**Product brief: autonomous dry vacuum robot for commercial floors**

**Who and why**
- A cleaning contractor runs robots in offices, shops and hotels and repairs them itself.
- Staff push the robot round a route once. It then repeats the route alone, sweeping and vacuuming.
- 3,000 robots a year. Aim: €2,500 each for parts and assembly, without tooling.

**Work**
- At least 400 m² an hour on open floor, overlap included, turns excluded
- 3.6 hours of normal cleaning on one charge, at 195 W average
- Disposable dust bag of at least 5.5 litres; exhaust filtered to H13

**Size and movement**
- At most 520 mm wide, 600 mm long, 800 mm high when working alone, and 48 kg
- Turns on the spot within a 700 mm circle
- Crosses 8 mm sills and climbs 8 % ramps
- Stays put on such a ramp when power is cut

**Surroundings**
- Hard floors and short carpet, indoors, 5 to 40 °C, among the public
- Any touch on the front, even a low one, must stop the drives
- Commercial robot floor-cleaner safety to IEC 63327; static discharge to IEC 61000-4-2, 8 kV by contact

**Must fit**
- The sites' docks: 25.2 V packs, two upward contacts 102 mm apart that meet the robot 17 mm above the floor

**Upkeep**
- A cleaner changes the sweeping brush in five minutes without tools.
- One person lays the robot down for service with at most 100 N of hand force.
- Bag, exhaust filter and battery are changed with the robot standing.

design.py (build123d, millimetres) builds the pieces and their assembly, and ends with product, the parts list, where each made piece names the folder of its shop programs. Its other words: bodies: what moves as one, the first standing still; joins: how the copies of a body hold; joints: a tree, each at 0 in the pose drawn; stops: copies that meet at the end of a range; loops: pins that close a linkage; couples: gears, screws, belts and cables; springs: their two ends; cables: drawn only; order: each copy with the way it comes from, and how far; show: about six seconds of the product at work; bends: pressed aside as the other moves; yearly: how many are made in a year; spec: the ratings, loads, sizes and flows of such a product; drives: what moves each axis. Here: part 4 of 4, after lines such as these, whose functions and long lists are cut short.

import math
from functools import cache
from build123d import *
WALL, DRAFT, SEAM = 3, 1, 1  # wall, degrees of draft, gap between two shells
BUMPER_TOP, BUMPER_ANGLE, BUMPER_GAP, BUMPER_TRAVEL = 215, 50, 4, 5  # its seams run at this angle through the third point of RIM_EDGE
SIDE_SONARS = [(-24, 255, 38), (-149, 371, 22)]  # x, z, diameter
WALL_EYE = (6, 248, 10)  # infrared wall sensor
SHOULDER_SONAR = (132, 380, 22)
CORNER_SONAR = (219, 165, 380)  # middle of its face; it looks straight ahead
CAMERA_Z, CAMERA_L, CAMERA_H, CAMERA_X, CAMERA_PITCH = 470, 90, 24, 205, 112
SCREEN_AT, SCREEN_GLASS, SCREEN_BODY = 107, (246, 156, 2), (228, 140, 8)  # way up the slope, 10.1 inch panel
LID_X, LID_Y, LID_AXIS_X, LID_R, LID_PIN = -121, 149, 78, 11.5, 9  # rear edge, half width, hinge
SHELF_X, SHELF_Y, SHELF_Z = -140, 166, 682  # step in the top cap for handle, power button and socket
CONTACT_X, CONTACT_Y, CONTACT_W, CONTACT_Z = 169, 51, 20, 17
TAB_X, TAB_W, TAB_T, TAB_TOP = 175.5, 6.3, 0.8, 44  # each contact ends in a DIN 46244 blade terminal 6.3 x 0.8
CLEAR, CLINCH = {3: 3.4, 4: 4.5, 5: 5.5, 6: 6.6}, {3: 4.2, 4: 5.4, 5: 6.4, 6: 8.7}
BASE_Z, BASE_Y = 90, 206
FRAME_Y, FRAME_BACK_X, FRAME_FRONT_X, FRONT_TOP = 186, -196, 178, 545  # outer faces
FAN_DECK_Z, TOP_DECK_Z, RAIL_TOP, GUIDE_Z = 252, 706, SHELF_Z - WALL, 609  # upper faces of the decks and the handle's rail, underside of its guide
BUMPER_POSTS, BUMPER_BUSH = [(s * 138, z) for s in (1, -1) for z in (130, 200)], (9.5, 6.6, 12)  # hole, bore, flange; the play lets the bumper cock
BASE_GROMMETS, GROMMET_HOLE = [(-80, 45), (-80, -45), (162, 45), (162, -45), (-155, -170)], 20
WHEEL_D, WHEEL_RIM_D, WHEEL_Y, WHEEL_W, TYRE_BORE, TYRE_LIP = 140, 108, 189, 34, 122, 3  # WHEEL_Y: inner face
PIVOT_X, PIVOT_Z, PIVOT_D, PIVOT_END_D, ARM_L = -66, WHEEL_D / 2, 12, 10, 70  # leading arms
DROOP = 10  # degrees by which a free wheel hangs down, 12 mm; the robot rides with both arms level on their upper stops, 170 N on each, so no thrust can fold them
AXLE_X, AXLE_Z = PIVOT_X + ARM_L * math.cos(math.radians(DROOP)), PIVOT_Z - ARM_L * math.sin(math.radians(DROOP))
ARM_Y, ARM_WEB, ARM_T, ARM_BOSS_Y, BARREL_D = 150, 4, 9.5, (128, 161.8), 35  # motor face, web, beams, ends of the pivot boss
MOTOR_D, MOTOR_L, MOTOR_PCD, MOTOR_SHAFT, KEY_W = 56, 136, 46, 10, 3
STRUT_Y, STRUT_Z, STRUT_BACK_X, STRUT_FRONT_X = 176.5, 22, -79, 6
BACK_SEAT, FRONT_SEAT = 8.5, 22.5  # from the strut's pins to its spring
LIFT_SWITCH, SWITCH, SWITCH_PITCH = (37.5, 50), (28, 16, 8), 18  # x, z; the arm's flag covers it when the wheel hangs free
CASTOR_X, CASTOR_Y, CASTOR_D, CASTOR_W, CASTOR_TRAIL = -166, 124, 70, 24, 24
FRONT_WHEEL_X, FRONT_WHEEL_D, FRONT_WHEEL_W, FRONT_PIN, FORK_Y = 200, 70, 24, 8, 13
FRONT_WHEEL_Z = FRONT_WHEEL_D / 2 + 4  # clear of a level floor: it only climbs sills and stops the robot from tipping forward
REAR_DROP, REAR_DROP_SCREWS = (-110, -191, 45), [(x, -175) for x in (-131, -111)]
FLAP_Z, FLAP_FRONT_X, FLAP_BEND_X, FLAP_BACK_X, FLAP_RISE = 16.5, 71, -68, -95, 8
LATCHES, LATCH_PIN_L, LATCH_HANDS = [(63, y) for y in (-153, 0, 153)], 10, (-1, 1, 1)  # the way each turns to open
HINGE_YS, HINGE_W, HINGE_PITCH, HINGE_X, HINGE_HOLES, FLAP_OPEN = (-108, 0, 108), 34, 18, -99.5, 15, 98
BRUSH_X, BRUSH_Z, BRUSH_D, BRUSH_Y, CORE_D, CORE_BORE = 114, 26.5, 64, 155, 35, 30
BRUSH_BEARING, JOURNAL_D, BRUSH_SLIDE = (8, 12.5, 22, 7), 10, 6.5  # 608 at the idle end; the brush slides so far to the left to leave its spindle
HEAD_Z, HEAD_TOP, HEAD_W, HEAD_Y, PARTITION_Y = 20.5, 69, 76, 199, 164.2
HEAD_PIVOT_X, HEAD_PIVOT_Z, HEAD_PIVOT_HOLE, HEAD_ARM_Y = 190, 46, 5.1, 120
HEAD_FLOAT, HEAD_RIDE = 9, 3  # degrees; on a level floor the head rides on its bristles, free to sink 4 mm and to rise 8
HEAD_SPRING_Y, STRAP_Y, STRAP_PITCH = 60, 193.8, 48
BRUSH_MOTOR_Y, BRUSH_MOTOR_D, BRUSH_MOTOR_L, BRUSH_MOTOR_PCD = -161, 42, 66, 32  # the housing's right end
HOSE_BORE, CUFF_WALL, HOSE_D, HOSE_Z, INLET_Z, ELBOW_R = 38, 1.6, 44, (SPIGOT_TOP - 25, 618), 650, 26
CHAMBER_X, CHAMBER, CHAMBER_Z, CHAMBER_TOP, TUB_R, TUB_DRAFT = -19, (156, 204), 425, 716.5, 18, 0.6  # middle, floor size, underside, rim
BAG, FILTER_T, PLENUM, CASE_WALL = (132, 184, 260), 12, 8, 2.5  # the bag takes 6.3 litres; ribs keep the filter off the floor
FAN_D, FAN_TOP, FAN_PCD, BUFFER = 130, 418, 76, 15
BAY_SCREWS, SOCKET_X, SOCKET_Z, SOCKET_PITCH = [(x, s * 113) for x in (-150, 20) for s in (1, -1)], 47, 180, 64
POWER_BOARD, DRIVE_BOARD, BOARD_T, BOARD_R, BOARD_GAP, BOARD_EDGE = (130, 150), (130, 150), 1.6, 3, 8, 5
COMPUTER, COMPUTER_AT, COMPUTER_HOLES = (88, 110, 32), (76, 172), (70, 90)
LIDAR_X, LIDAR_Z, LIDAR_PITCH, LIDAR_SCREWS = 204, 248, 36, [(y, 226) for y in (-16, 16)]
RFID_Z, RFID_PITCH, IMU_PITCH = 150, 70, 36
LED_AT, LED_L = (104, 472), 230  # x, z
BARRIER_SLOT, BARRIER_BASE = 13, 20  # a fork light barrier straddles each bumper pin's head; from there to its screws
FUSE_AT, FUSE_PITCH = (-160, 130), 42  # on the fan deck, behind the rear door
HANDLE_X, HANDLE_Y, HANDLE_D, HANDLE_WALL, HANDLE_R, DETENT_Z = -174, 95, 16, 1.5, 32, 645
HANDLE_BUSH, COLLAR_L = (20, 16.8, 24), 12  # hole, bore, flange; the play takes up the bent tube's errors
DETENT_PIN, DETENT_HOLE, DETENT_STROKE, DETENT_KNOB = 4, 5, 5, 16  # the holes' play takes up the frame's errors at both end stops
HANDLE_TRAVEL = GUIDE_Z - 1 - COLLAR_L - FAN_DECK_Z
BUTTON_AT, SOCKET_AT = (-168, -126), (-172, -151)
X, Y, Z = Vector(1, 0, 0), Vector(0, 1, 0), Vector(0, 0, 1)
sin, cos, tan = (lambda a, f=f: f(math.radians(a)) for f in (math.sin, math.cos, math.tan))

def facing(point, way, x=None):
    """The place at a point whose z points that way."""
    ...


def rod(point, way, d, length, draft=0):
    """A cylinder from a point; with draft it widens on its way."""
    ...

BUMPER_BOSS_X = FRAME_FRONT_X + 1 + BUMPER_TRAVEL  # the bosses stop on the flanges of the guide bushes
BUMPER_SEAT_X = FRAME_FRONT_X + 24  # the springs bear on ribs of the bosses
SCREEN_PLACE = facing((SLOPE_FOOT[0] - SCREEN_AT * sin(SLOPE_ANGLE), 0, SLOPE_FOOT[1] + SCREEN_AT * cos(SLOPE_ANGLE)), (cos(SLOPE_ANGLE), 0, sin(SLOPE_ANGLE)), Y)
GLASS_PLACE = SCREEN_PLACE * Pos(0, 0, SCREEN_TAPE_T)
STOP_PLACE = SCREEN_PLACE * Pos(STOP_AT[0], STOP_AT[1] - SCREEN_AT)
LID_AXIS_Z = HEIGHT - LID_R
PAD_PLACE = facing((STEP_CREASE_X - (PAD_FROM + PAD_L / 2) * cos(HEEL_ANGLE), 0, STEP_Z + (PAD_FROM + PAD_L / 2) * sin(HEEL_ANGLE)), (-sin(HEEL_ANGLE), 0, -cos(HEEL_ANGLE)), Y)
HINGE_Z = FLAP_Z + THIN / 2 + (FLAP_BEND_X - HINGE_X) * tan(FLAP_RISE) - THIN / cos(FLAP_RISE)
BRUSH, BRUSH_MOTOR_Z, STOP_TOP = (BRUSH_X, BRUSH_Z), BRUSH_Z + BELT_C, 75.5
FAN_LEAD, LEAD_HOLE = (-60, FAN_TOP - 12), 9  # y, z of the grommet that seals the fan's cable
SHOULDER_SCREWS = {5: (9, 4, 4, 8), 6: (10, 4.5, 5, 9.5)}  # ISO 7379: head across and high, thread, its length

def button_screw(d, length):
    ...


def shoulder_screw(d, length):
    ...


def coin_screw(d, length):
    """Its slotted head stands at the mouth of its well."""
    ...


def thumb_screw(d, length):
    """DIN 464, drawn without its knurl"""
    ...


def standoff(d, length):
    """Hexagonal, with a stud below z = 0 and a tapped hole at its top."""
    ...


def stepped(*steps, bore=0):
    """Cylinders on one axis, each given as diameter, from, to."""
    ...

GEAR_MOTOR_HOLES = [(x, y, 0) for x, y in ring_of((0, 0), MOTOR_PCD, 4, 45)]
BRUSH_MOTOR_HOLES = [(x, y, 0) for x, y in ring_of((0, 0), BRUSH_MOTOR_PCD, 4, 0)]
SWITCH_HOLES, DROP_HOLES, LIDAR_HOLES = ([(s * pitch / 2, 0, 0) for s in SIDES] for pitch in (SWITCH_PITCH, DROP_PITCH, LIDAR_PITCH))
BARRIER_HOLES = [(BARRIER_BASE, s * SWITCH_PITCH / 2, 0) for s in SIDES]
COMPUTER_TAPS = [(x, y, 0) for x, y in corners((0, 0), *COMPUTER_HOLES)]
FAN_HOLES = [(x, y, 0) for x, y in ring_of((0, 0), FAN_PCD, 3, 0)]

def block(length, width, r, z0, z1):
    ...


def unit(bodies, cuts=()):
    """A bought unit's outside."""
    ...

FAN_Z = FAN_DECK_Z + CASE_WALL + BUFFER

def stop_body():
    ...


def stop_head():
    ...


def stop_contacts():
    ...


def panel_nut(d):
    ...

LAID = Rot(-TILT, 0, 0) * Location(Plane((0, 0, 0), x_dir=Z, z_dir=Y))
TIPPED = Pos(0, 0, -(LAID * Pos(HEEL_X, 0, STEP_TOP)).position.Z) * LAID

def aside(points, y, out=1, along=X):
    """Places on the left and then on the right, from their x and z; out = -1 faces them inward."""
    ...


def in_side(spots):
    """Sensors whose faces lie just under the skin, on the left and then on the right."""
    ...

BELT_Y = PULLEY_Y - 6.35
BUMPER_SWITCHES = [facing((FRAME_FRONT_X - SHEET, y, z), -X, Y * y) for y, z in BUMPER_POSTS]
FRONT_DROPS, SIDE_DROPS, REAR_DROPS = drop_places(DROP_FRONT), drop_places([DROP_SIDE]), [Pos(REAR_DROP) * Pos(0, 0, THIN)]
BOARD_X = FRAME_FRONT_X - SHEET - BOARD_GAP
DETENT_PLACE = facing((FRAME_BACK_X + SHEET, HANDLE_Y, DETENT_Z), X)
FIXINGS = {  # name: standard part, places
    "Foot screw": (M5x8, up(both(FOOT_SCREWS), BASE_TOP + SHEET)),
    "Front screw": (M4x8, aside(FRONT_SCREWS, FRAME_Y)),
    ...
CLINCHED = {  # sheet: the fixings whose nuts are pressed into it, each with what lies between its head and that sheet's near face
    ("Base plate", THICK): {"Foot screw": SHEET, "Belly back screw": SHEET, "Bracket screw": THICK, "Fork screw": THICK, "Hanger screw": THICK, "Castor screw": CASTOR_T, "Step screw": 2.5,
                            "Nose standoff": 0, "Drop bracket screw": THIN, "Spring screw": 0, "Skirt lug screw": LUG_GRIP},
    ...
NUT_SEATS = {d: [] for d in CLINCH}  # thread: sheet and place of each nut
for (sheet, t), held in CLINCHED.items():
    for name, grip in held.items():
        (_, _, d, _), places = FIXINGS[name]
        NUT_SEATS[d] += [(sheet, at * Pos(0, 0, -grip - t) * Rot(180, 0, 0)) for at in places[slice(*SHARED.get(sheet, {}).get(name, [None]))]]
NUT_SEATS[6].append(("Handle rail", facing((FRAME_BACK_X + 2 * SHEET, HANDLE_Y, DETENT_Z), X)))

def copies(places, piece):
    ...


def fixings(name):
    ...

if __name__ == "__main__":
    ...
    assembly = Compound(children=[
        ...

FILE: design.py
        *copies(in_side([WALL_EYE]), stepped((WALL_EYE[2] - 0.2, -18, 0))),  # Wall sensor
        *copies(aside([LED_AT], FRAME_Y, 1, Z), unit([block(LED_L, 10, 1, 0, 2.5)])),  # Light strip
        STOP_PLACE * stop_body(),  # Stop button body-1
        STOP_PLACE * stop_head(),  # Stop button head-1
        STOP_PLACE * stop_contacts(),  # Stop button contacts-1
        STOP_PLACE * facing((0, 0, -WALL), -Z) * panel_nut(22),  # Stop button nut-1
        Pos(*BUTTON_AT, SHELF_Z) * stepped((18, 0, 2), (13, 2, 3), (16, -28, 0)),  # Power button-1
        facing((*BUTTON_AT, RAIL_TOP), -Z) * panel_nut(16),  # Power button nut-1
        Pos(*SOCKET_AT, SHELF_Z) * unit([stepped((15, 0, 2), (12, -16, 7))], [rod((0, 0, -1), Z, 9.5, 8)]),  # Charging socket-1
        facing((*SOCKET_AT, RAIL_TOP), -Z) * panel_nut(12),  # Charging socket nut-1

        *fixings("Foot screw"),  # Foot screw
        *fixings("Front screw"),  # Front screw
        *fixings("Fan deck screw"),  # Fan deck screw
        *fixings("Top deck screw"),  # Top deck screw
        *fixings("Rail screw"),  # Rail screw
        *fixings("Guide screw"),  # Guide screw
        *fixings("Bay screw"),  # Bay screw
        *fixings("Socket screw"),  # Socket screw
        *fixings("Belly front screw"),  # Belly front screw
        *fixings("Belly back screw"),  # Belly back screw
        *fixings("Bracket screw"),  # Bracket screw
        *fixings("Fork screw"),  # Fork screw
        *fixings("Hanger screw"),  # Hanger screw
        *fixings("Castor screw"),  # Castor screw
        *fixings("Step screw"),  # Step screw
        *fixings("Step post screw"),  # Step post screw
        *fixings("Tread screw"),  # Tread screw
        *fixings("Nose standoff"),  # Nose standoff
        *fixings("Nose screw"),  # Nose screw
        *fixings("Contact screw"),  # Contact screw
        *fixings("Contact nut"),  # Contact nut
        *fixings("Drop bracket screw"),  # Drop bracket screw
        *fixings("Rear drop screw"),  # Rear drop screw
        *fixings("Side drop screw"),  # Side drop screw
        *fixings("Front drop screw"),  # Front drop screw
        *fixings("Hinge screw"),  # Hinge screw
        *fixings("Flap screw"),  # Flap screw
        *fixings("Flap buffer screw"),  # Flap buffer screw
        *fixings("Gear motor screw"),  # Gear motor screw
        *fixings("Wheel screw"),  # Wheel screw
        *fixings("Pivot collar screw"),  # Pivot collar screw
        *fixings("Strut screw"),  # Strut screw
        *fixings("Strut nut"),  # Strut nut
        *fixings("Lift switch screw"),  # Lift switch screw
        *fixings("Head pin"),  # Head pin
        *fixings("Head nut"),  # Head nut
        *fixings("Spring screw"),  # Spring screw
        *fixings("Strap screw"),  # Strap screw
        *fixings("Blade screw"),  # Blade screw
        *fixings("Motor bracket screw"),  # Motor bracket screw
        *fixings("Motor bracket nut"),  # Motor bracket nut
        *fixings("Spindle housing screw"),  # Spindle housing screw
        *fixings("Brush motor screw"),  # Brush motor screw
        *fixings("Large pulley screw"),  # Large pulley screw
        *fixings("Small pulley screw"),  # Small pulley screw
        *fixings("Panel screw"),  # Panel screw
        *fixings("Skirt screw"),  # Skirt screw
        *fixings("Skirt lug screw"),  # Skirt lug screw
        *fixings("Hood screw"),  # Hood screw
        *fixings("Camera screw"),  # Camera screw
        *fixings("Bumper pin"),  # Bumper pin
        *fixings("Bumper switch screw"),  # Bumper switch screw
        *fixings("Cap screw"),  # Cap screw
        *fixings("Shelf screw"),  # Shelf screw
        *fixings("Rear screw"),  # Rear screw
        *fixings("Door screw"),  # Door screw
        *fixings("Chamber screw"),  # Chamber screw
        *fixings("Buffer screw"),  # Buffer screw
        *fixings("Fuse holder screw"),  # Fuse holder screw
        *fixings("Handle collar screw"),  # Handle collar screw
        *fixings("Board standoff"),  # Board standoff
        *fixings("Board screw"),  # Board screw
        *fixings("Computer screw"),  # Computer screw
        *fixings("Lidar screw"),  # Lidar screw
        *fixings("Lidar bracket screw"),  # Lidar bracket screw
        *fixings("Reader screw"),  # Reader screw
        *fixings("Inertial unit screw"),  # Inertial unit screw
    ]).locate(TIPPED)


# ======== The product
def at(x, y, z):
    """A point of the robot, where it lies when tipped."""
    return [round(v, 3) for v in (TIPPED * Pos(x, y, z)).position]


def way(v):
    return [round(c, 6) for c in (LAID * Pos(v)).position]


def named(name, numbers):
    return [f"{name}-{k}" for k in (range(1, numbers + 1) if isinstance(numbers, int) else numbers)]


def half(name, k, count=None):
    """The copies on the left (k = 1) or on the right (2)."""
    count = (count or len(FIXINGS[name][1])) // 2
    return named(name, range((k - 1) * count + 1, k * count + 1))


def put(names, source=None, travel=60):
    """A step of the order: copies that come from one side."""
    names = [n if n[0] == "@" or n[-1].isdigit() else n + "-1" for n in ([names] if isinstance(names, str) else names)]
    return {"put": names, "from": way(source), "travel": travel} if source else {"put": names}


def screwed(name, only=None, travel=None):
    """Steps that drive in the fixings of a name along their axes; those deep inside come from further off, one by one."""
    (_, _, *sizes), places = FIXINGS[name]
    steps = {}
    for copy, place in zip(named(name, len(places)), places):
        if not only or copy in only:
            steps.setdefault((tuple(round(c, 6) for c in place.z_axis.direction), travel and copy), []).append(copy)
    return [put(names, Vector(source), travel or min(sizes[-1], 30) + 12) for (source, _), names in steps.items()]


def group(name, *steps):
    return {"group": name, "steps": [s for step in steps for s in (step if isinstance(step, list) else [step])]}


def nuts_of(sheet):
    return [(f"Clinch nut M{d}-{k}", place) for d, seats in NUT_SEATS.items() for k, (owner, place) in enumerate(seats, 1) if owner == sheet]


def nutted(sheet):
    """Steps that lay down a sheet piece and press its nuts in."""
    steps = {}
    for copy, place in nuts_of(sheet):
        steps.setdefault(tuple(round(c, 6) for c in place.z_axis.direction), []).append(copy)
    return [put(sheet), *(put(names, Vector(source), 8) for source, names in steps.items())]


def made(material, finish, *names, **more):
    return {name: {"folder": name.lower().replace(" ", "_"), "material": material, "finish": finish, **more} for name in names}


def bought(what, material, finish, grams, *threads, **more):
    return {"bought": what, "material": material, "finish": finish, "grams": grams, **({"threads": list(threads)} if threads else {}), **more}


PITCHES = {3: 0.5, 4: 0.7, 5: 0.8, 6: 1, 12: 1, 16: 1, 22: 1.5}


def thread(d, start, end, male=False):
    return {"male": male, "d": d, "pitch": PITCHES[d], "from": list(start), "to": list(end)}


def taps(points, d, depth):
    return [thread(d, p, (p[0], p[1], p[2] + depth)) for p in points]


def stud(d, z0, z1):
    return thread(d, (0, 0, z0), (0, 0, z1), True)


def fixing_entry(what, shape, d, length=0):
    if shape is shoulder_screw:
        return bought(what, "alloy steel", "blackened steel", round(4 + 0.22 * length), stud(d - 1, -length - 2, -length - SHOULDER_SCREWS[d][3]))
    if shape is standoff:
        return bought(what, "brass", "nickel", round(0.5 + 0.3 * length * (d - 2.5), 1), stud(d, 0, -6), *taps([(0, 0, length)], d, -6.5))
    if shape is coin_screw:
        return bought(what, "mild steel", "blackened steel", 13, stud(d, 0, -length))
    if shape is thumb_screw:
        return bought(what, "stainless steel 303", "stainless steel", 3.6, stud(d, 0, -length))
    return {"bought": what, **({"finish": "blackened steel"} if shape is button_screw and d > 3 else {})}


STEEL, WHITE, BLACK = "steel DC01", "#ece9e6 plastic", "#1d1d1f paint"
GEAR_MOTOR = "brushless planetary gear motor 56 mm, 24 V 40 W at 2000 rpm, 25:1, 3 N m, keyed shaft 10, spring-applied brake 24 V 4 W 0.3 N m, open-collector Hall sensors and 1024 line encoder"
BRUSH_MOTOR = "brushless motor 42 mm with built-in driver, 24 V 60 W, 3000 rpm, 0.19 N m"
FAN = "brushless through-flow vacuum motor 130 mm with impeller and built-in driver, 24 V 200 W, 20000 rpm"
CASTOR = "swivel castor, top plate 70 x 58, 70 x 24 rubber, 50 kg"
HINGE, STOP = "cranked stop hinge 34 wide, opens 98 degrees", "latching emergency stop switch, 22 mm hole, mushroom head, two NC contacts"
PLUNGER = "index plunger M6 with long pull knob, pin 4, travel 5, no rest position"
HOSE = "ribbed vacuum hose with cuffs, bore 38, 520 long"
SPINDLE_UNIT = "flanged bearing housing with two sealed ball bearings 8 x 16 x 5, pilot 22, flange 40"

PIECES = {
    **made(STEEL, BLACK, "Base plate", "Frame side left", "Frame side right", "Frame front", "Fan deck", "Top deck", "Handle rail", "Handle guide", "Battery bay", "Belly front", "Belly back", "Flap", "Tread plate",
           "Wheel bracket left", "Wheel bracket right", "Wheel fork", "Head hanger", "Lidar bracket", "Strap", "Blade strip"),
    **made(STEEL, "#8a7648 paint", "Drop bracket"),
    **made(STEEL, "zinc steel", "Motor bracket"),
    **made("brass C260", "nickel", "Dock contact"),
    **made("ABS", WHITE, "Side panel left", "Side panel right", "Side cover", "Skirt", "Hood", "Top cap", "Lid", "Rear panel", "Rear door"),
    **made("PC-ABS", WHITE, "Bumper", "Foot step"),
    **made("PC", "#cdcbf4 plastic", "Light guide left", "Light guide right"),
    **made("ABS", "#3a3a3c plastic", "Bag chamber"),
    **made("ABS V0", "#3a3a3c plastic", "Fan case", "Nose cover"),
    **made("ABS", "black plastic", "Head housing"),
    **made("PA6-GF30", "#34343c plastic", "Hub"),
    **made("rubber NR", "#2a2a2e rubber", "Tyre"),
    **made("rubber NR", "#4c3e32 rubber", "Blade"),
    **made("rubber NR", "black rubber", "Lip"),
    **made("rubber EPDM", "black rubber", "Heel pad"),
    **made("foam", "dark grey foam", "Fan seal", "Lid seal", "Filter seal", "Motor filter", "Screen tape"),
    **made("aluminium A380", "aluminium", "Arm left", "Arm right"),
    **made("aluminium 6061-T6", "aluminium", "Bearing spacer", "Bearing sleeve", "Brush core", "Brush hub", "Brush socket", "Hair guard", "Bearing cap"),
    **made("aluminium 6061-T6", "#1746c4 anodised aluminium", "Strut tube", "Strut eye"),
    **made("steel C45", "blackened steel", "Axle"),
    **made("hardened shaft steel", "steel", "Pivot shaft"),
    **made("stainless steel 303", "stainless steel", "Front pin", "Spindle"),
    **made("alloy steel 42CrMo4", "blackened steel", "Strut post"),
    **made("stainless steel 304", "stainless steel", "Handle"),
    **made("spring steel", "zinc steel", "Strut spring", "Bumper spring", "Head spring"),
    **made("FR4", "green", "Power board", "Drive board"),
    "Gear motor": bought(GEAR_MOTOR, "steel", "black paint", 1680, *taps(GEAR_MOTOR_HOLES, 4, -8)),
    "Gear motor shaft": bought(GEAR_MOTOR, "steel", "steel", 16),
    "Brush motor": bought(BRUSH_MOTOR, "steel", "black paint", 455, *taps(BRUSH_MOTOR_HOLES, 3, -6)),
    "Brush motor shaft": bought(BRUSH_MOTOR, "steel", "steel", 5),
    "Fan housing": bought(FAN, "steel", "zinc steel", 1050, *taps(FAN_HOLES, 4, 11)),
    "Fan rotor": bought(FAN, "aluminium", "aluminium", 250),
    "Fan buffer": bought("anti-vibration bobbin 15 by 15, M4 male and female", "zinc steel", "black rubber", 8, stud(4, BUFFER, BUFFER + 10), *taps([(0, 0, 0)], 4, 5)),
    **{f"Wheel bearing {ring} ring": {"bought": "BEARING 6001"} for ring in ("outer", "inner")},
    **{f"Brush bearing {ring} ring": {"bought": "BEARING 608"} for ring in ("outer", "inner")},
    "Spindle housing": bought(SPINDLE_UNIT, "aluminium 6061", "aluminium", 21),
    "Spindle inner ring": bought(SPINDLE_UNIT, "hardened steel", "hardened steel", 4),
    "Pivot bush": bought("flanged plastic bush 12 x 14 x 9, bore E10 once pressed in", "acetal", "grey plastic", 1),
    "Bumper bush": bought("snap bush, hole 9.5, bore 6.6, panel 2", "PA6", "grey plastic", 0.3),
    "Handle bush": bought("snap bush, hole 20, bore 16.8, panel 2", "PA6", "grey plastic", 0.9),
    "Pivot collar": bought("set collar DIN 705, 12 x 22 x 12", "mild steel", "zinc steel", 24, thread(6, (PIVOT_D / 2, 0, COLLAR_L / 2), (11, 0, COLLAR_L / 2))),
    "Handle collar": bought("set collar DIN 705, 16 x 28 x 12", "mild steel", "zinc steel", 38, thread(6, (HANDLE_D / 2, 0, COLLAR_L / 2), (14, 0, COLLAR_L / 2))),
    "Grommet": bought("push-in cable grommet, hole 20, bore 15, panel 3", "rubber", "black rubber", 1.8, flexible=True),
    "Fan grommet": bought("push-in cable grommet, hole 9, bore 5, panel 2.5", "rubber", "black rubber", 0.5, flexible=True),
    **{f"Clinch nut M{d}": {"bought": f"CLINCH M{d}"} for d in CLINCH},
    "Bumper insert": {"bought": "INSERT M5x8"},
    "Strap insert": {"bought": "INSERT M3x6"},
    "Lid magnet": {"bought": "MAGNET 10x3"},
    "Wheel washer": bought("large washer ISO 7093, M6", "mild steel", "zinc steel", 2.8),
    "Hub cap": bought("soft domed plug for a 24 mm hole", "TPE", "#34343c plastic", 1.5),
    "Strut rod": {"bought": "ISO2338 5x50"},
    "Strut rear pin": bought("hardened dowel pin ISO 8734, 6 m6 by 35", "hardened steel", "hardened steel", 7.7),
    "Castor plate": bought(CASTOR, "zinc steel", "zinc steel", 120),
    "Castor fork": bought(CASTOR, "zinc steel", "zinc steel", 150),
    "Castor wheel": bought(CASTOR, "rubber", "#343438 rubber", 85),
    "Front wheel": bought("nylon wheel 70 x 24, plain bore 8, 60 kg", "PA6", "white plastic", 85),
    "Front pin clip": {"bought": "DIN6799 6"},
    "Hinge fixed leaf": bought(HINGE, "stainless steel", "stainless steel", 14),
    "Hinge moving leaf": bought(HINGE, "stainless steel", "stainless steel", 9),
    "Flap buffer": bought("rubber buffer 8 by 12 with a tapped hole M3", "rubber", "black rubber", 1.5, *taps([(0, 0, 0)], 3, 6)),
    "Latch stud": bought("quarter-turn wing stud 5 mm, grip 4", "mild steel", "nickel", 5),
    "Latch wave washer": bought("wave spring washer 5.3 x 10 x 0.15, 20 N at 0.5 high", "spring steel", "stainless steel", 0.1),
    "Latch pin": {"bought": "ISO2338 2.5x10"},
    "Bristle sleeve": bought("tufted brush sleeve 64 x 306, bore 35, four rows of nylon", "PA6", "#161616 plastic", 110),
    "Large pulley": bought("flanged HTD 3M pulley, 40 teeth, bore 8, one set screw", "aluminium 6061", "aluminium", 44, thread(5, (4, 0, -10.1), (12, 0, -10.1))),
    "Small pulley": bought("flanged HTD 3M pulley, 16 teeth, bore 5, one set screw", "aluminium 6061", "aluminium", 7, thread(3, (2.5, 0, -8.85), (6, 0, -8.85))),
    "Belt": bought("timing belt round-tooth 3 mm, 9 wide, endless, 225 long, 75 teeth", "rubber", "black rubber", 4.4, flexible=True),
    "Hose": bought(HOSE, "TPU", "grey plastic", 152, flexible=True),
    "Hose cuff": bought(HOSE, "TPU", "grey plastic", 12, flexible=True),
    "Hose clip": bought("worm-drive hose clip DIN 3017, 32 to 50, band 9", "stainless steel", "stainless steel", 16),
    "Elbow": bought("flanged hose elbow 90 degrees, 38 mm tail, 44 mm outlet", "ABS", "grey plastic", 75),
    "Bag": bought("paper filter bag 6.3 litres with card collar", "paper", "#e6dcc3 paint", 45),
    "HEPA filter": bought("pleated HEPA filter cassette H13, 136 x 116 x 44", "PP", "white plastic", 140),
    "Detent": bought(PLUNGER, "mild steel", "blackened steel", 4.5, stud(6, 0, 11)),
    "Detent pin": bought(PLUNGER, "hardened steel", "black plastic", 6),
    "Battery": bought("lithium-ion pack 25.2 V 28 Ah with protection board and thermistor", "PC-ABS V0", "dark grey plastic", 5500),
    "Battery socket": bought("floating blade socket for the pack, 6 poles, 40 A", "PA6", "black plastic", 35),
    "Fuse holder": bought("screw-down blade fuse holder with 30 A fuse, 32 V", "PA6", "black plastic", 16),
    "Computer": bought("fanless navigation computer with radio, 12 V 15 W", "aluminium", "black paint", 480, *taps(COMPUTER_TAPS, 4, 8)),
    "Lidar": bought("scanning LiDAR, 270 degrees, 12 V 4 W", "PC", "black plastic", 170, *taps(LIDAR_HOLES, 3, 6)),
    "Camera": bought("3D stereo camera, USB, 5 V 2 W", "aluminium", "black paint", 95),
    "Screen": bought("10.1 inch touch screen with cover glass, 12 V 5 W", "glass", "black glass", 480),
    "Tag reader": bought("RFID reader with antenna, 5 V 1 W", "ABS", "black plastic", 45),
    "Inertial unit": bought("six-axis inertial module, 5 V 0.2 W", "aluminium", "black paint", 20),
    "Lift switch": bought("flat inductive proximity switch 28 x 16 x 8, sensing at its top, 2 mm on all metals, 24 V NPN, with lead and plug", "PBT", "orange plastic", 15, *taps(SWITCH_HOLES, 3, 6.5)),  # its target passes at 1 mm
    "Bumper switch": bought("fork light barrier, 13 mm slot, 24 V NPN, on when dark, with lead and plug", "PBT", "black plastic", 14, *taps(BARRIER_HOLES, 3, 6.5)),
    "Drop sensor": bought("infrared drop sensor, 5 V 0.1 W", "PC", "#241c1c plastic", 7, *taps(DROP_HOLES, 3, 8)),
    "Wide sonar": bought("ultrasonic sensor with horn, 38 mm, 5 V 0.1 W", "ABS", "#b4b4ba plastic", 18),
    "Sonar": bought("ultrasonic sensor, 22 mm, 5 V 0.1 W", "ABS", "#c4c0bc plastic", 8),
    "Wall sensor": bought("infrared wall sensor, 10 mm, 5 V 0.1 W", "PC", "dark grey plastic", 3),
    "Light strip": bought("self-adhesive colour LED strip 230 x 10, 5 V 2 W", "silicone", "white plastic", 7),
    "Stop button body": bought(STOP, "PA6", "yellow plastic", 14, stud(22, -13, -0.5)),
    "Stop button head": bought(STOP, "PA6", "red plastic", 14),
    "Stop button contacts": bought(STOP, "PA6", "grey plastic", 28),
    "Stop button nut": bought(STOP, "PA6", "grey plastic", 4, *taps([(0, 0, 0)], 22, 6)),
    "Power button": bought("latching panel push button 16 mm, 24 V 3 A", "stainless steel", "stainless steel", 16, stud(16, -14, -0.5)),
    "Power button nut": bought("panel nut M16 x 1", "brass", "nickel", 4, *taps([(0, 0, 0)], 16, 3)),
    "Charging socket": bought("round panel socket 12 mm, 2 poles, 10 A", "zinc", "nickel", 9, stud(12, -10, -0.5)),
    "Charging socket nut": bought("panel nut M12 x 1", "brass", "nickel", 3, *taps([(0, 0, 0)], 12, 3)),
    **{name: fixing_entry(*kind) for name, (kind, _) in FIXINGS.items()},
}

SIDE_NAMES = ((1, 1, "left"), (2, -1, "right"))  # number of the copy, sign of y, word
BODIES, JOINTS, JOINS, STOPS, SPRINGS, LOOPS, DRIVES = {"frame": []}, [], [], [], [], [], []


def joint(name, kind, on, moves, point, axis, **more):
    """Adds a joint, and the body of the same name that it moves."""
    BODIES[name] = [n if n[-1].isdigit() else n + "-1" for n in moves]
    JOINTS.append({"name": name, "type": kind, "on": on, "moves": name, "at": at(*point), "axis": way(axis), **more})


def join(how, piece, *others):
    JOINS.extend([piece, other, how] for other in others)


def stop(name, value, *between):
    STOPS.append({"joint": name, "at": value, "between": list(between)})


for k, s, side in SIDE_NAMES:
    arm, wheel, bracket = f"{side} arm", f"{side} wheel", f"Wheel bracket {side}-1"
    pair = lambda name: named(name, (k, k + 2))
    joint(arm, "hinge", "frame", [f"Arm {side}", f"Gear motor-{k}", f"Strut rear pin-{k}", *pair("Pivot bush"), *pair("Wheel bearing outer ring"), *pair("Bearing spacer"), *half("Gear motor screw", k)],
          (PIVOT_X, s * ARM_Y, PIVOT_Z), -Y, range=[0, DROOP])
    joint(wheel, "hinge", arm, [f"{n}-{k}" for n in ("Axle", "Bearing sleeve", "Gear motor shaft", "Hub", "Tyre", "Wheel washer", "Wheel screw", "Hub cap")] + pair("Wheel bearing inner ring"), (AXLE_X, s * WHEEL_Y, AXLE_Z), Y)
    joint(f"{side} strut eye", "hinge", "frame", [f"Strut eye-{k}", f"Strut rod-{k}"], (STRUT_FRONT_X, s * STRUT_Y, STRUT_Z), Y)
    joint(f"{side} strut", "slide", f"{side} strut eye", [f"Strut tube-{k}", f"Strut spring-{k}"], (STRUT_BACK_X, s * STRUT_Y, STRUT_Z), X)
    joint(f"{side} castor", "hinge", "frame", [f"Castor fork-{k}"], (CASTOR_X, s * CASTOR_Y, BASE_Z), Z, holds_by="load")  # it swings freely, and the floor steers it
    joint(f"{side} castor wheel", "hinge", f"{side} castor", [f"Castor wheel-{k}"], (CASTOR_X - CASTOR_TRAIL, s * CASTOR_Y, CASTOR_D / 2), Y)
    LOOPS.append({"between": [f"{side} strut", arm], "at": at(STRUT_BACK_X, s * STRUT_Y, STRUT_Z), "axis": way(Y)})
    SPRINGS.append({"copy": f"Strut spring-{k}", "from": [f"{side} strut", at(STRUT_BACK_X + BACK_SEAT, s * STRUT_Y, STRUT_Z)], "to": [f"{side} strut eye", at(STRUT_FRONT_X - FRONT_SEAT, s * STRUT_Y, STRUT_Z)]})
    SPRINGS.append({"copy": f"Head spring-{k}", "from": ["head", at(BRUSH_X, s * HEAD_SPRING_Y, HEAD_TOP)], "to": ["frame", at(BRUSH_X, s * HEAD_SPRING_Y, BASE_Z)]})
    DRIVES.append({"joint": wheel, "by": [f"Gear motor-{k}", f"Gear motor shaft-{k}"], "rated": 3, "peak": 8, "speed": 400, "brake": True})  # 0.49 m/s; the brake holds 7.5 N m
    for end in (0, DROOP):
        stop(arm, end, f"Strut rear pin-{k}", bracket)
    join("press", f"Arm {side}-1", *pair("Pivot bush"), f"Strut rear pin-{k}")
    join("press", f"Axle-{k}", *pair("Wheel bearing inner ring"))  # the k5 seats are drawn at their nominal size
    join("glue", f"Hub-{k}", f"Tyre-{k}")
    join("press", f"Hub-{k}", f"Hub cap-{k}")
    join("press", f"Strut eye-{k}", f"Strut rod-{k}")
    join("glue", f"Side panel {side}-1", f"Wide sonar-{k}", f"Sonar-{k}", f"Wall sensor-{k}")
    join("glue", f"Frame side {side}-1", f"Light strip-{k}")

joint("front wheel", "hinge", "frame", ["Front wheel"], (FRONT_WHEEL_X, 0, FRONT_WHEEL_Z), Y)
joint("head", "hinge", "frame", ["Head housing", "Blade", "Blade strip", "Lip", "Motor bracket", "Spindle housing", "Brush motor", "Belt", "Hose cuff", "Hose clip-1", "Bearing cap", "Brush bearing outer ring", "Strap",
                                 *named("Head spring", 2), *named("Strap insert", 2), *dict(nuts_of("Motor bracket")),
                                 *(n for name in ("Strap screw", "Blade screw", "Brush motor screw", "Motor bracket screw", "Motor bracket nut", "Spindle housing screw") for n in named(name, len(FIXINGS[name][1])))],
      (HEAD_PIVOT_X, 0, HEAD_PIVOT_Z), Y, range=[0, HEAD_FLOAT])
joint("brush", "hinge", "head", ["Spindle", "Spindle inner ring", "Large pulley", "Large pulley screw", "Brush socket", "Brush core", "Bristle sleeve", "Brush hub", "Hair guard", "Brush bearing inner ring"],
      (BRUSH_X, 0, BRUSH_Z), Y)  # it sweeps the dirt back and up the blade
joint("brush rotor", "hinge", "head", ["Brush motor shaft", "Small pulley", "Small pulley screw"], (BRUSH_X, BELT_Y, BRUSH_MOTOR_Z), Y)
joint("fan", "hinge", "frame", ["Fan rotor"], (CHAMBER_X, 0, FAN_Z), Z)
joint("bumper", "slide", "frame", ["Bumper", *(n for name in ("Bumper insert", "Bumper pin", "Drop sensor") for n in named(name, 4)), *named("Front drop screw", 8)], (BUMPER_BOSS_X, 0, 157), -X, range=[0, BUMPER_TRAVEL])
joint("flap", "hinge", "frame", ["Flap", *named("Hinge moving leaf", 3), *named("Flap screw", 6), *named("Flap buffer", 2), *named("Flap buffer screw", 2), *named("Latch wave washer", 3), *dict(nuts_of("Flap"))], (HINGE_X, 0, HINGE_Z), Y, range=[0, FLAP_OPEN], holds_by="hand",
      after={f"latch {k}": 90 for k in (1, 2, 3)})
for k, ((x, y), hand) in enumerate(zip(LATCHES, LATCH_HANDS), 1):
    joint(f"latch {k}", "hinge", "flap", [f"Latch stud-{k}", f"Latch pin-{k}"], (x, y, FLAP_Z), Z * hand, holds_by=[f"Latch wave washer-{k}", f"Latch stud-{k}"])
    join("press", f"Latch stud-{k}", f"Latch pin-{k}")
LID_OPEN = 94
joint("lid", "hinge", "frame", ["Lid", "Lid seal", *named("Lid magnet", 2)], (LID_AXIS_X, 0, LID_AXIS_Z), Y, range=[0, LID_OPEN], holds_by="hand")  # shut, its magnets hold it on the top deck; open, it rests past centre
joint("handle", "slide", "frame", ["Handle", *named("Handle collar", 2), *named("Handle collar screw", 2)], (HANDLE_X, 0, GUIDE_Z), Z, range=[0, HANDLE_TRAVEL], holds_by=["Detent pin-1", "Handle-1"],
      after={"detent": DETENT_STROKE})
joint("detent", "slide", "frame", ["Detent pin"], DETENT_PLACE.position, -X, range=[0, DETENT_STROKE])
joint("stop button", "slide", "frame", ["Stop button head"], STOP_PLACE.position, -STOP_PLACE.z_axis.direction, range=[0, 5])

DRIVES += [{"joint": "brush", "by": ["Brush motor-1", "Brush motor shaft-1"], "rated": 0.45, "peak": 1.1, "speed": 7200},  # 1200 rpm after the belt's 2.5 to 1
           {"joint": "fan", "by": ["Fan housing-1", "Fan rotor-1"], "rated": 0.08, "peak": 0.15, "speed": 120000}]
SPRINGS += [{"copy": f"Bumper spring-{k}", "from": ["frame", at(FRAME_FRONT_X, y, z)], "to": ["bumper", at(BUMPER_SEAT_X, y, z)]} for k, (y, z) in enumerate(BUMPER_POSTS, 1)]
stop("head", 0, "Head housing-1", "Nose cover-1")
stop("head", HEAD_FLOAT, "Head housing-1", "Spring screw-1")
stop("bumper", 0, "Bumper pin-1", "Bumper bush-1")
stop("bumper", BUMPER_TRAVEL, "Bumper-1", "Bumper bush-1")
stop("flap", 0, "Flap-1", "Belly front-1")
stop("flap", FLAP_OPEN, "Hinge moving leaf-1", "Hinge fixed leaf-1")
stop("lid", 0, "Lid-1", "Top cap-1")
stop("lid", LID_OPEN, "Lid-1", "Top cap-1")
stop("handle", 0, "Handle collar-1", "Fan deck-1")
stop("handle", HANDLE_TRAVEL, "Handle collar-1", "Handle bush-3")
join("snap", "Base plate-1", *named("Grommet", len(BASE_GROMMETS)))
join("glue", "Fan case-1", "Fan seal-1")
join("snap", "Fan case-1", "Fan grommet-1")
join("glue", "Fan case-1", "Filter seal-1")
join("snap", "Frame front-1", *named("Bumper bush", 4))
join("press", "Bumper-1", *named("Bumper insert", 4))  # these inserts and the next are melted in, and drawn without their knurl
join("press", "Head housing-1", *named("Strap insert", 2))
join("snap", "Handle rail-1", *named("Handle bush", 2))
join("snap", "Handle guide-1", *named("Handle bush", (3, 4)))

for sheet, _ in CLINCHED:
    join("press", f"{sheet}-1", *dict(nuts_of(sheet)))
join("glue", "Hood-1", *named("Sonar", (3, 4, 5, 6)))
join("glue", "Screen tape-1", "Hood-1", "Screen-1")
join("glue", "Foot step-1", "Heel pad-1")
join("glue", "Lid-1", "Lid seal-1", *named("Lid magnet", 2))
join("glue", "Brush core-1", "Bristle sleeve-1")
join("press", "Brush core-1", "Brush hub-1", "Brush socket-1")
join("press", "Brush hub-1", "Hair guard-1", "Brush bearing inner ring-1")
join("press", "Bearing cap-1", "Brush bearing outer ring-1")
join("press", "Spindle-1", "Spindle inner ring-1")
join("glue", "Head housing-1", "Lip-1")
join("glue", "Elbow-1", "Bag chamber-1")
join("press", "Elbow-1", "Hose-1", "Bag-1")
join("press", "Head housing-1", "Hose cuff-1")
join("clamp", "Hose cuff-1", "Hose clip-1")
join("clamp", "Hose-1", "Hose clip-2")


def arm_steps(k, s, side):
    """The bearings are pressed onto the axle by their inner rings; the whole then slides into the barrel from the motor's side."""
    inward = -Y * s
    bearing = lambda n: put([f"Wheel bearing outer ring-{n}", f"Wheel bearing inner ring-{n}"], Y * s)
    return [group(f"{side} axle", put(f"Axle-{k}"), bearing(k), put(f"Bearing sleeve-{k}", Y * s), put(f"Bearing spacer-{k + 2}", Y * s), bearing(k + 2)),
            group(f"{side} arm", put(f"Arm {side}"), put(f"Strut rear pin-{k}", Y * s, 20), put(f"Pivot bush-{k}", Y * s, 15), put(f"Pivot bush-{k + 2}", inward, 15),
                  put(f"@{side} axle", inward, 80), put(f"Bearing spacer-{k}", inward), put([f"Gear motor-{k}", f"Gear motor shaft-{k}"], inward, 30), screwed("Gear motor screw", half("Gear motor screw", k))),
            group(f"{side} bracket", put(f"Wheel bracket {side}"), put(f"Lift switch-{k}", inward, 20), screwed("Lift switch screw", half("Lift switch screw", k))),
            group(f"{side} strut", put(f"Strut eye-{k}"), put(f"Strut rod-{k}", -X, 20), put(f"Strut spring-{k}", -X), put(f"Strut tube-{k}", -X)),
            group(f"{side} wheel", put(f"Hub-{k}"), put(f"Tyre-{k}", Y * s, 40))]


def both_sides(pattern, travel=60):
    """One step on the left and one on the right; the pattern takes the copy's number and the side's word."""
    return [put(pattern.format(k=k, side=side), Y * s, travel) for k, s, side in SIDE_NAMES]


def drop_steps(places, first):
    return [put(f"Drop sensor-{k}", place.z_axis.direction, 15) for k, place in enumerate(places, first)]


ORDER = group(
    "robot",
    *(group(sheet.lower(), nutted(sheet)) for sheet in ("Belly front", "Belly back", "Frame side left", "Frame side right", "Top deck")),
    # under the base plate
    nutted("Base plate"), put(named("Grommet", len(BASE_GROMMETS)), Z, 15), put("@belly front", -Z), put("@belly back", -Z), screwed("Belly front screw"), screwed("Belly back screw"),
    *(arm_steps(*row) for row in SIDE_NAMES),
    group("drive axle", put("Pivot shaft"), both_sides("Pivot collar-{k}", 70), screwed("Pivot collar screw"), both_sides("@{side} arm", 140), both_sides("@{side} bracket")),
    put("@drive axle", -Z, 100), screwed("Bracket screw"), both_sides("Strut post-{k}", 20), both_sides("@{side} strut", 30), screwed("Strut screw"), screwed("Strut nut"),
    both_sides("@{side} wheel", 40), both_sides("Wheel washer-{k}", 20), screwed("Wheel screw"), both_sides("Hub cap-{k}", 20),
    group("flap", nutted("Flap"), *(put([f"Hinge fixed leaf-{k}", f"Hinge moving leaf-{k}"], -X, 30) for k in (1, 2, 3)), screwed("Flap screw"), put(named("Flap buffer", 2), Z, 20), screwed("Flap buffer screw")),
    put("@flap", -Z, 40), screwed("Hinge screw"), put(named("Latch wave washer", 3), -Z, 15), put(named("Latch stud", 3), -Z, 20), put(named("Latch pin", 3), X, 20),
    group("brush", put("Brush core"), put("Bristle sleeve", Y, 330), put("Brush hub", Y, 30), put("Brush socket", -Y, 30), put("Hair guard", Y, 40),
          put(["Brush bearing outer ring", "Brush bearing inner ring"], Y, 20), put("Bearing cap", Y, 20)),
    group("belt", put(["Large pulley", "Small pulley"]), {"put": ["Belt-1"], "in_place": "wound"}),  # the belt is laid round both loose pulleys, and the three slide onto the free ends of their shafts
    group("brush drive", nutted("Motor bracket"), put(["Spindle housing", "Spindle inner ring"], -Y, 20), screwed("Spindle housing screw"), put("Spindle", Y, 45),
          put(["Brush motor", "Brush motor shaft"], Y, 40), screwed("Brush motor screw"), put("@belt", -Y, 30), screwed("Large pulley screw"), screwed("Small pulley screw")),
    group("head", put("Head housing"), put(named("Strap insert", 2), -Z, 15), put("@brush drive", -Y, 80), screwed("Motor bracket screw"), screwed("Motor bracket nut"),
          {"put": ["@brush"], "path": [way(Y * BRUSH_SLIDE), way(-Z * 70)]}, put("Strap", -Z, 20), screwed("Strap screw"),  # in service it goes the same way, and blade and bristles bend
          put("Blade", -Z, 40), put("Blade strip", -X, 20), screwed("Blade screw"), put("Lip", -Z, 30), put(named("Head spring", 2), Z, 30)),
    screwed("Spring screw"), put(named("Head hanger", 2) + named("Wheel fork", 2), -Z), screwed("Hanger screw"), screwed("Fork screw"), put("@head", -Z, 170), screwed("Head pin"), screwed("Head nut"),
    put("Front wheel", -Z), put("Front pin", Y, 45), put("Front pin clip", -Z, 20), screwed("Nose standoff"),
    group("nose", put("Nose cover"), put(named("Dock contact", 2), -Z, 20), screwed("Contact screw"), screwed("Contact nut")), put("@nose", -Z), screwed("Nose screw"),
    group("rear drop sensor", put("Drop bracket"), put("Drop sensor-7", Z, 15), screwed("Rear drop screw")), put("@rear drop sensor", -Y, 40), screwed("Drop bracket screw"),
    group("step", put("Foot step"), put("Heel pad", PAD_PLACE.z_axis.direction, 10)), put("@step", -Z, 100), screwed("Step screw"), screwed("Step post screw"), put("Tread plate", Z, 20), screwed("Tread screw"),
    *(put([f"Castor {part}-{k}" for part in ("plate", "fork", "wheel")], -Z, 100) for k in (1, 2)), screwed("Castor screw", travel=100), put("Inertial unit", Z, 20), screwed("Inertial unit screw"),
    # the frame
    put("@frame side left", Z), put("@frame side right", Z), screwed("Foot screw"),
    group("lidar", put("Lidar bracket"), put("Lidar", Z, 20), screwed("Lidar screw")),
    group("front", nutted("Frame front"), put(named("Bumper bush", 4), X, 15), put("Computer", -X, 20), screwed("Computer screw"), put(named("Bumper switch", 4), -X, 30), screwed("Bumper switch screw"),
          screwed("Board standoff"), put(["Power board", "Drive board"], -X, 20), screwed("Board screw"), put(["@lidar"], X, 20), screwed("Lidar bracket screw"), put("Tag reader", X, 20), screwed("Reader screw")),
    put("@front", Z, 620), screwed("Front screw"),
    group("fan", put(["Fan housing", "Fan rotor"]), put(named("Fan buffer", 3), -Z, 20)),
    group("fan deck", nutted("Fan deck"), put("Fan case", Z, 20), put("Fan grommet", X, 15), put("Filter seal", -X, 20), put("@fan", Z, 180), screwed("Buffer screw"), put("Fan seal", Z, 20), put("Fuse holder", Z, 20), screwed("Fuse holder screw")),
    put("@fan deck", Z, 480), screwed("Fan deck screw"),
    group("guide", nutted("Handle guide"), put(named("Handle bush", (3, 4)), -Z, 20)), put("@guide", Z, 130), screwed("Guide screw"),
    group("rail", nutted("Handle rail"), put(named("Handle bush", 2), Z, 20)), put("@rail", Z, 80), screwed("Rail screw"), put("@top deck", Z, 40), screwed("Top deck screw"), both_sides("Light strip-{k}", 10),
    # the side shells are screwed on from inside
    *(group(f"{side} panel", put(f"Side panel {side}"), put([f"Wide sonar-{k}", f"Sonar-{k}", f"Wall sensor-{k}"], Y * s, 30)) for k, s, side in SIDE_NAMES),
    both_sides("@{side} panel"), both_sides("Side cover-{k}"), both_sides("Light guide {side}"), screwed("Panel screw", travel=70),
    group("bay", nutted("Battery bay"), put("Battery socket", X, 30), screwed("Socket screw")), put("@bay", -X, 330), screwed("Bay screw"),
    group("chamber", put("Bag chamber"), put("Motor filter", Z, 300), put("Bag", Z, 290), put("Elbow", X, 40)),
    group("hose", put(["Hose", "Hose cuff"]), put("Hose clip-1", -Z, 30), put("Hose clip-2", Z, 30)), put("@hose", Z, 650), put("@chamber", Z, 300), screwed("Chamber screw"),
    group("skirt", put("Skirt"), drop_steps(SIDE_DROPS, 5), screwed("Side drop screw")), put("@skirt", X, 240), screwed("Skirt screw", travel=420), screwed("Skirt lug screw", travel=80),
    group("bumper", put("Bumper"), put(named("Bumper insert", 4), -X, 15), put(named("Bumper spring", 4), -X, 30), drop_steps(FRONT_DROPS, 1), screwed("Front drop screw")), put("@bumper", X, 90), screwed("Bumper pin", travel=460),
    group("hood", put("Hood"), *(put(name, SCREEN_PLACE.z_axis.direction, 20) for name in ("Screen tape", "Screen")), put("Camera", -X, 50), screwed("Camera screw"),
          put("Sonar-3", Y, 30), put("Sonar-4", -Y, 30), put(named("Sonar", (5, 6)), X, 30),
          put(["Stop button body", "Stop button head"], STOP_PLACE.z_axis.direction, 30), *(put(f"Stop button {part}", -STOP_PLACE.z_axis.direction, 20) for part in ("nut", "contacts"))),
    put("@hood", X, 130), screwed("Hood screw", travel=420),
    # the top, the handle and the rear
    group("lid", put("Lid"), put(["Lid seal", *named("Lid magnet", 2)], -Z, 20)),
    group("top", put("Top cap"), {**put("@lid", -Z, 230), "turn": {"at": at(LID_AXIS_X, 0, LID_AXIS_Z), "axis": way(Y), "angle": 90}},
          put(["Power button", "Charging socket"], Z, 40), put(["Power button nut", "Charging socket nut"], -Z, 35)),
    put("@top", Z, 90), screwed("Cap screw", travel=30), screwed("Shelf screw"), put(named("Handle collar", 2), -X, 80), put("Handle", Z, 480), screwed("Handle collar screw"), put(["Detent", "Detent pin"], -X, 45),
    put("HEPA filter", -X, 140), put("Battery", -X, 280), put(["Rear panel", "Rear door"], -X, 100), screwed("Rear screw"), screwed("Door screw"),
)["steps"]


# Supply rails
#   BAT   25.2 V: the pack, through its socket and the 30 A fuse behind the rear door to the power board. Dock contacts and charging socket feed it through diodes, so both lie dead.
#         The controller reads both charging inputs and the pack's thermistor over the link cable, and doesn't drive while the charger is plugged in.
#   LOGIC BAT through a 3 A resetting fuse and the power button: both converters, the lift switches, the bumper's light barriers (a side's two share an input), and the stop button's two NC contacts.
#   STOP  Each NC contact feeds the coil of one 30 A relay and an input. The first also feeds both wheel brakes (0.17 A each, one output of the drive board, in the motors' cables).
#         So the stop button, the power button or a flat pack lets the springs apply the brakes; switched off, the robot is wheeled on its castors, tilted back by its handle.
#   MOTOR BAT through both relays in series, 30 A against 29 A with every drive at its peak. The first closes on a precharge resistor; the controller then closes the second, and sees a welded one by the rail's voltage.
#         Each wheel motor has a three-phase bridge on the drive board (3.8 A at its peak), and Hall sensors and encoder in the same cable. The brakes are free only while the pack, and a suppressor, clamp the rail.
#         Brush motor (2.5 A, 6 A peak) and fan (8.3 A, 15.6 A peak) have drivers of their own, and get MOTOR, a speed signal and a tacho line from the drive board.
#   12 V  3 A, converter on the power board: computer, which feeds LiDAR, camera, screen and tag reader in their data cables.
#   5 V   3 A, converter on the drive board: controller, encoders, light strips, and the RS-485 chains of sonars, wall sensors, drop sensors and inertial unit. Each chain has a TVS array at its plug.
# Normal cleaning takes 195 W for 3.6 hours: fan 90, brush 40, wheels 26, brakes 8, electronics 31. The power mode, with 175 W at the fan, lasts 2.5 hours.
POWER_PLUGS = {"battery": (58, 379), "dock": (90, 373), "charger": (116, 373), "button": (144, 374), "computer": (112, 424), "motor": (48, 460), "logic": (45, 488),
               "link": (80, 508), "pack": (112, 508), "stop": (138, 508)}  # y, z
DRIVE_PLUGS = {"left wheel": (-66, 376), "right wheel": (-102, 376), "brush": (-138, 376), "computer": (-45, 405), "motor": (-47, 440), "logic": (-45, 470), "link": (-110, 460), "fan": (-58, 500), "front": (-92, 460),
               "left bus": (-84, 508), "left light": (-102, 508), "right light": (-119, 508), "right bus": (-138, 508), "drops": (-159, 492), "rear drop": (-159, 474), "inertial": (-159, 456),
               "left lift": (-159, 439), "right lift": (-159, 424), "left bumper": (-159, 409), "right bumper": (-159, 394)}
PLUG_X = BOARD_X - BOARD_T
CABLES = []


def cable(d, *points, finish="black rubber"):
    """A cable along straight runs with round bends. A point is x, y, z, with its body's name first if that isn't the frame."""
    marks = [(p[0], Vector(p[1:])) if isinstance(p[0], str) else ("frame", Vector(p)) for p in map(tuple, points)]
    runs = [(b - a).normalized() for (_, a), (_, b) in zip(marks, marks[1:])]
    through = [(*marks[0], runs[0])]
    for (body, corner), before, after in zip(marks[1:], runs, runs[1:]):
        cut = 3.3 * d * tan(before.get_angle(after) / 2)
        through += [(body, corner - before * cut, before), (body, corner + after * cut, after)]
    through.append((*marks[-1], runs[-1]))
    CABLES.append({"d": d, "finish": finish, "through": [[body, at(*point), way(run)] for body, point, run in through]})


def plug(plugs, name, x):
    """A plug on a board, and the point behind it at which its cable turns."""
    return [(PLUG_X, *plugs[name]), (x, *plugs[name])]


def power(name, x):
    return plug(POWER_PLUGS, name, x)


def drive(name, x):
    return plug(DRIVE_PLUGS, name, x)


def lead(place, x, y, z, out, body="frame"):
    """The point of a unit at which its cable leaves, and one further out along its z."""
    return [(body, *(place * Pos(x, y, z + step)).position) for step in (0, out)]


def from_computer(y, z):
    top = COMPUTER_AT[1] + COMPUTER[1] / 2
    return [(162, y, top), (162, y, z)]


RED, GREY = "red rubber", "grey rubber"
FUSE_X, FUSE_Z = FUSE_AT[0] + 15, FAN_DECK_Z + 16
cable(7, (SOCKET_X + 6, 0, SOCKET_Z), (78, 0, SOCKET_Z), (104, FUSE_AT[1] - 4, SOCKET_Z + 15), (104, FUSE_AT[1] - 4, FUSE_Z), (FUSE_X, FUSE_AT[1] - 4, FUSE_Z), finish=RED)
cable(7, *power("battery", 116), (116, FUSE_AT[1] + 4, FUSE_Z), (FUSE_X, FUSE_AT[1] + 4, FUSE_Z), finish=RED)
cable(3, *power("pack", 96), (96, 112, 300), (96, 50, 215), (70, 16, SOCKET_Z + 7), (SOCKET_X + 6, 16, SOCKET_Z + 7), finish=GREY)
to_tab = lambda s: [(162, s * 45, 106), (162, s * 45, 76), (TAB_X, s * CONTACT_Y, 62), (TAB_X, s * CONTACT_Y, TAB_TOP)]
cable(2.5, *power("dock", 130), (130, 92, 106), *to_tab(1), finish=RED)
cable(2.5, *power("dock", 125), (125, 70, 110), (156, 28, 110), (156, -20, 106), *to_tab(-1))
cable(4, *power("charger", 140), (140, 106, 572), (146, -110, 572), (100, -151, 610), (-120, -151, 640), (*SOCKET_AT, 640), (*SOCKET_AT, SHELF_Z - 16), finish=RED)
cable(4, *power("stop", 134), (134, 138, 584), (153, 50, 584), (153, -90, 584), (88, -166, 590), *lead(STOP_PLACE, 0, 0, -47, -24)[::-1], finish="yellow rubber")
cable(3, *power("button", 127), (127, 150, 552), (146, 76, 560), (146, -100, 560), (100, -126, 600), (-120, -126, 630), (*BUTTON_AT, 630), (*BUTTON_AT, SHELF_Z - 28))
cable(7, *power("motor", 141), *drive("motor", 141)[::-1], finish=RED)
cable(4, *power("logic", 142), *drive("logic", 142)[::-1])
cable(4, *power("link", 146), (146, -30, 508), *drive("link", 132)[::-1], finish=GREY)
cable(4, *power("computer", 138), (138, 112, 290), *from_computer(112, 255)[::-1], finish=RED)
cable(5, *drive("brush", 125), (125, -138, 230), (118, -58, 170), ("head", BRUSH_X, -58, 106), ("head", BRUSH_X, BRUSH_MOTOR_Y + BRUSH_MOTOR_L, 106))
cable(5, *drive("fan", 82), (82, *FAN_LEAD), (36, *FAN_LEAD), (36, FAN_LEAD[0], 345), (CHAMBER_X + 48 * cos(47.5), -48 * sin(47.5), 345))
cable(4, *drive("computer", 147), (147, -45, 335), (147, 15, 290), *from_computer(42, 255)[::-1], finish=GREY)
cable(4, *from_computer(56, 285), (162, 0, 285), (LIDAR_X - 24, 0, 285), finish=GREY)
cable(4, *from_computer(70, 300), (155, 12, 350), (155, 12, CAMERA_Z), (CAMERA_X - 2, 12, CAMERA_Z), finish=GREY)
cable(5, *from_computer(86, 318), (164, -10, 352), *lead(GLASS_PLACE, -10, -30, -SCREEN_BODY[2], -25)[::-1], finish=GREY)
cable(3, (185, -25, RFID_Z), (185, -70, RFID_Z), (160, -70, RFID_Z), (160, COMPUTER_AT[0] - COMPUTER[0] / 2, RFID_Z), finish=GREY)
cable(3, *drive("inertial", 104), (104, -40, 330), (96, -36, 150), (80, -28, 121), (58, 0, 121), (12, 0, 121), finish=GREY)
cable(3, *drive("rear drop", 96), (96, -170, 170), (60, -170, 124), (-155, -170, 124), (-155, -170, 76), (REAR_DROP[0] - 8, REAR_DROP[1], 76), lead(REAR_DROPS[0], -8, 0, 11, 0)[0], finish=GREY)
corner_lead = lambda s, z: [(x, s * CORNER_SONAR[1], CORNER_SONAR[2] + z) for x in (186, CORNER_SONAR[0] - 20)]
cable(3, *drive("front", 152), (152, -12, 422), (192, -12, 422), *corner_lead(-1, 5), finish=GREY)
cable(3, *corner_lead(-1, -4)[::-1], *corner_lead(1, -4), finish=GREY)
cable(3, *drive("drops", 144), (144, -150, 400), (144, -95, 300), (144, -95, 170), (200, -80, 170), (238, -66, 150), *lead(FRONT_DROPS[1], 0, 0, 11, 40, "bumper")[::-1], finish=GREY)
cable(3, *lead(FRONT_DROPS[1], 7, 0, 11, 24, "bumper"), *lead(FRONT_DROPS[0], -7, 0, 11, 24, "bumper")[::-1], finish=GREY)

for k, s, side in SIDE_NAMES:
    arm, lane = f"{side} arm", s * (FRAME_Y + 6)
    shoulder, eye, wide, rear = (in_side([spot])[k - 1] for spot in (SHOULDER_SONAR, WALL_EYE, *SIDE_SONARS))
    back = lambda place, x, z, depth=20: [(place.position.X + x, y, place.position.Z + z) for y in (place.position.Y - s * depth, lane)]
    to_floor = [(100, -66, 124), (66, -30, 124), (66, 43, 124)] if s > 0 else [(92, -102, 200), (60, -64, 124), (20, -43, 124)]
    cable(6, *drive(f"{side} wheel", 100 if s > 0 else 92), *to_floor, (-78, s * 43, 124), (-78, s * 43, 44), (-52, s * 24, 44), (arm, AXLE_X - MOTOR_D / 2 + 4, s * (ARM_Y - MOTOR_L + 10), AXLE_Z))
    to_floor = [(112, -52, 300), (112, -52, 190), (74, -40, 131), (74, 50, 121)] if s > 0 else [(108, -76, 300), (104, -72, 190), (66, -72, 121), (20, -50, 121)]
    cable(3, *drive(f"{side} lift", 112 if s > 0 else 108), *to_floor, (-83, s * 49, 121), (-83, s * 49, 50), (-50, s * 5, 24), (LIFT_SWITCH[0], s * 5, 24), (LIFT_SWITCH[0], s * 159, 24),
          (LIFT_SWITCH[0], s * 159, LIFT_SWITCH[1] - SWITCH[0] / 2), finish=GREY)
    lower, upper = BUMPER_SWITCHES[2 * k - 2:2 * k]
    across_front = [(141, -140, 342), (141, 140, 342)] if s > 0 else []
    cable(3, *drive(f"{side} bumper", 141 if s > 0 else 136), *across_front, (138, s * 150, 236), *lead(upper, BARRIER_BASE, 0, 13, 25)[::-1], finish=GREY)
    cable(3, *lead(upper, BARRIER_BASE + 4, 0, 13, 14), *lead(lower, BARRIER_BASE + 4, 0, 13, 14)[::-1], finish=GREY)
    across_front = lambda z: [(146, -70, z), (146, 120, z)] if s > 0 else []
    cable(2, *drive(f"{side} light", 146 if s > 0 else 120), *across_front(546), (60, s * 160, 560), (60, s * (FRAME_Y + 1.4), 560), (LED_AT[0] - 5, s * (FRAME_Y + 1.4), 560), finish=GREY)
    cable(3, *drive(f"{side} bus", 146 if s > 0 else 126), *across_front(536), (66, s * 160, 520), (66, lane, 520), (SHOULDER_SONAR[0], lane, 450), *back(shoulder, 0, 4)[::-1], finish=GREY)
    cable(3, *back(shoulder, 0, -4), (88, lane, 372), (88, lane, 315), (WALL_EYE[0], lane, 315), *back(eye, 0, 2, 18)[::-1], finish=GREY)
    cable(3, *back(eye, 0, -2, 18), *back(wide, 4, -6)[::-1], finish=GREY)
    cable(3, *back(wide, -4, 4), *back(rear, 0, 0)[::-1], finish=GREY)
    cable(3, *lead(FRONT_DROPS[k - 1], 7 * s, 0, 11, 15, "bumper"), *lead(FRONT_DROPS[k + 1], -7 * s, 0, 11, 15, "bumper")[::-1], finish=GREY)
    cable(3, *lead(FRONT_DROPS[k + 1], 7 * s, 0, 11, 15, "bumper"), (168, s * 208, 72), *lead(SIDE_DROPS[k - 1], 0, 0, 11, 15)[::-1], finish=GREY)

product = {
    "name": "Autonomous commercial vacuum robot",
    "yearly": 3000,
    "pieces": PIECES,
    "bodies": BODIES,
    "joins": JOINS,
    "joints": JOINTS,
    "stops": STOPS,
    "loops": LOOPS,
    "springs": SPRINGS,
    "drives": DRIVES,
    "couples": [{"follows": "brush rotor", "drive": "brush", "between": ["Small pulley-1", "Large pulley-1"], "belt": "Belt-1"}],
    "bends": [["Hose-1", "Hose cuff-1"]],
    "cables": CABLES,
    "order": ORDER,
    "show": [
        {"move": {"left wheel": 720, "right wheel": 720, "left castor wheel": 1440, "right castor wheel": 1440, "brush": 2160, "fan": 3600, "left arm": DROOP, "right arm": DROOP, "head": HEAD_RIDE}, "seconds": 2},
        {"move": {"bumper": BUMPER_TRAVEL, "brush": 2520, "fan": 4320}, "seconds": 0.5},
        {"move": {"bumper": 0, "left wheel": 360, "right wheel": 1080, "front wheel": 360, "left castor": 90, "right castor": 90, "brush": 4320, "fan": 7200, "head": HEAD_FLOAT, "left arm": DROOP / 2}, "seconds": 1.5},
        {"move": {"left arm": 0, "right arm": 0, "head": 0, "left castor": 0, "right castor": 0, "latch 1": 90, "latch 2": 90, "latch 3": 90}, "seconds": 0.7},
        {"move": {"flap": FLAP_OPEN, "lid": 80}, "seconds": 1.3},
    ],
    "spec": {"grams": 43000, "size": [470, None, None], "volts": 25.2, "watts": 195, "run_hours": 3.6,
             "flows": [{"of": "air", "bar": 0.1, "in": at(BRUSH_X, 0, HEAD_TOP + 2), "out": at(CHAMBER_X + BAG[0] / 2 - 4, 0, INLET_Z), "bore": 30}]},  # suction, as far as the bag; it goes on through paper and filters
}
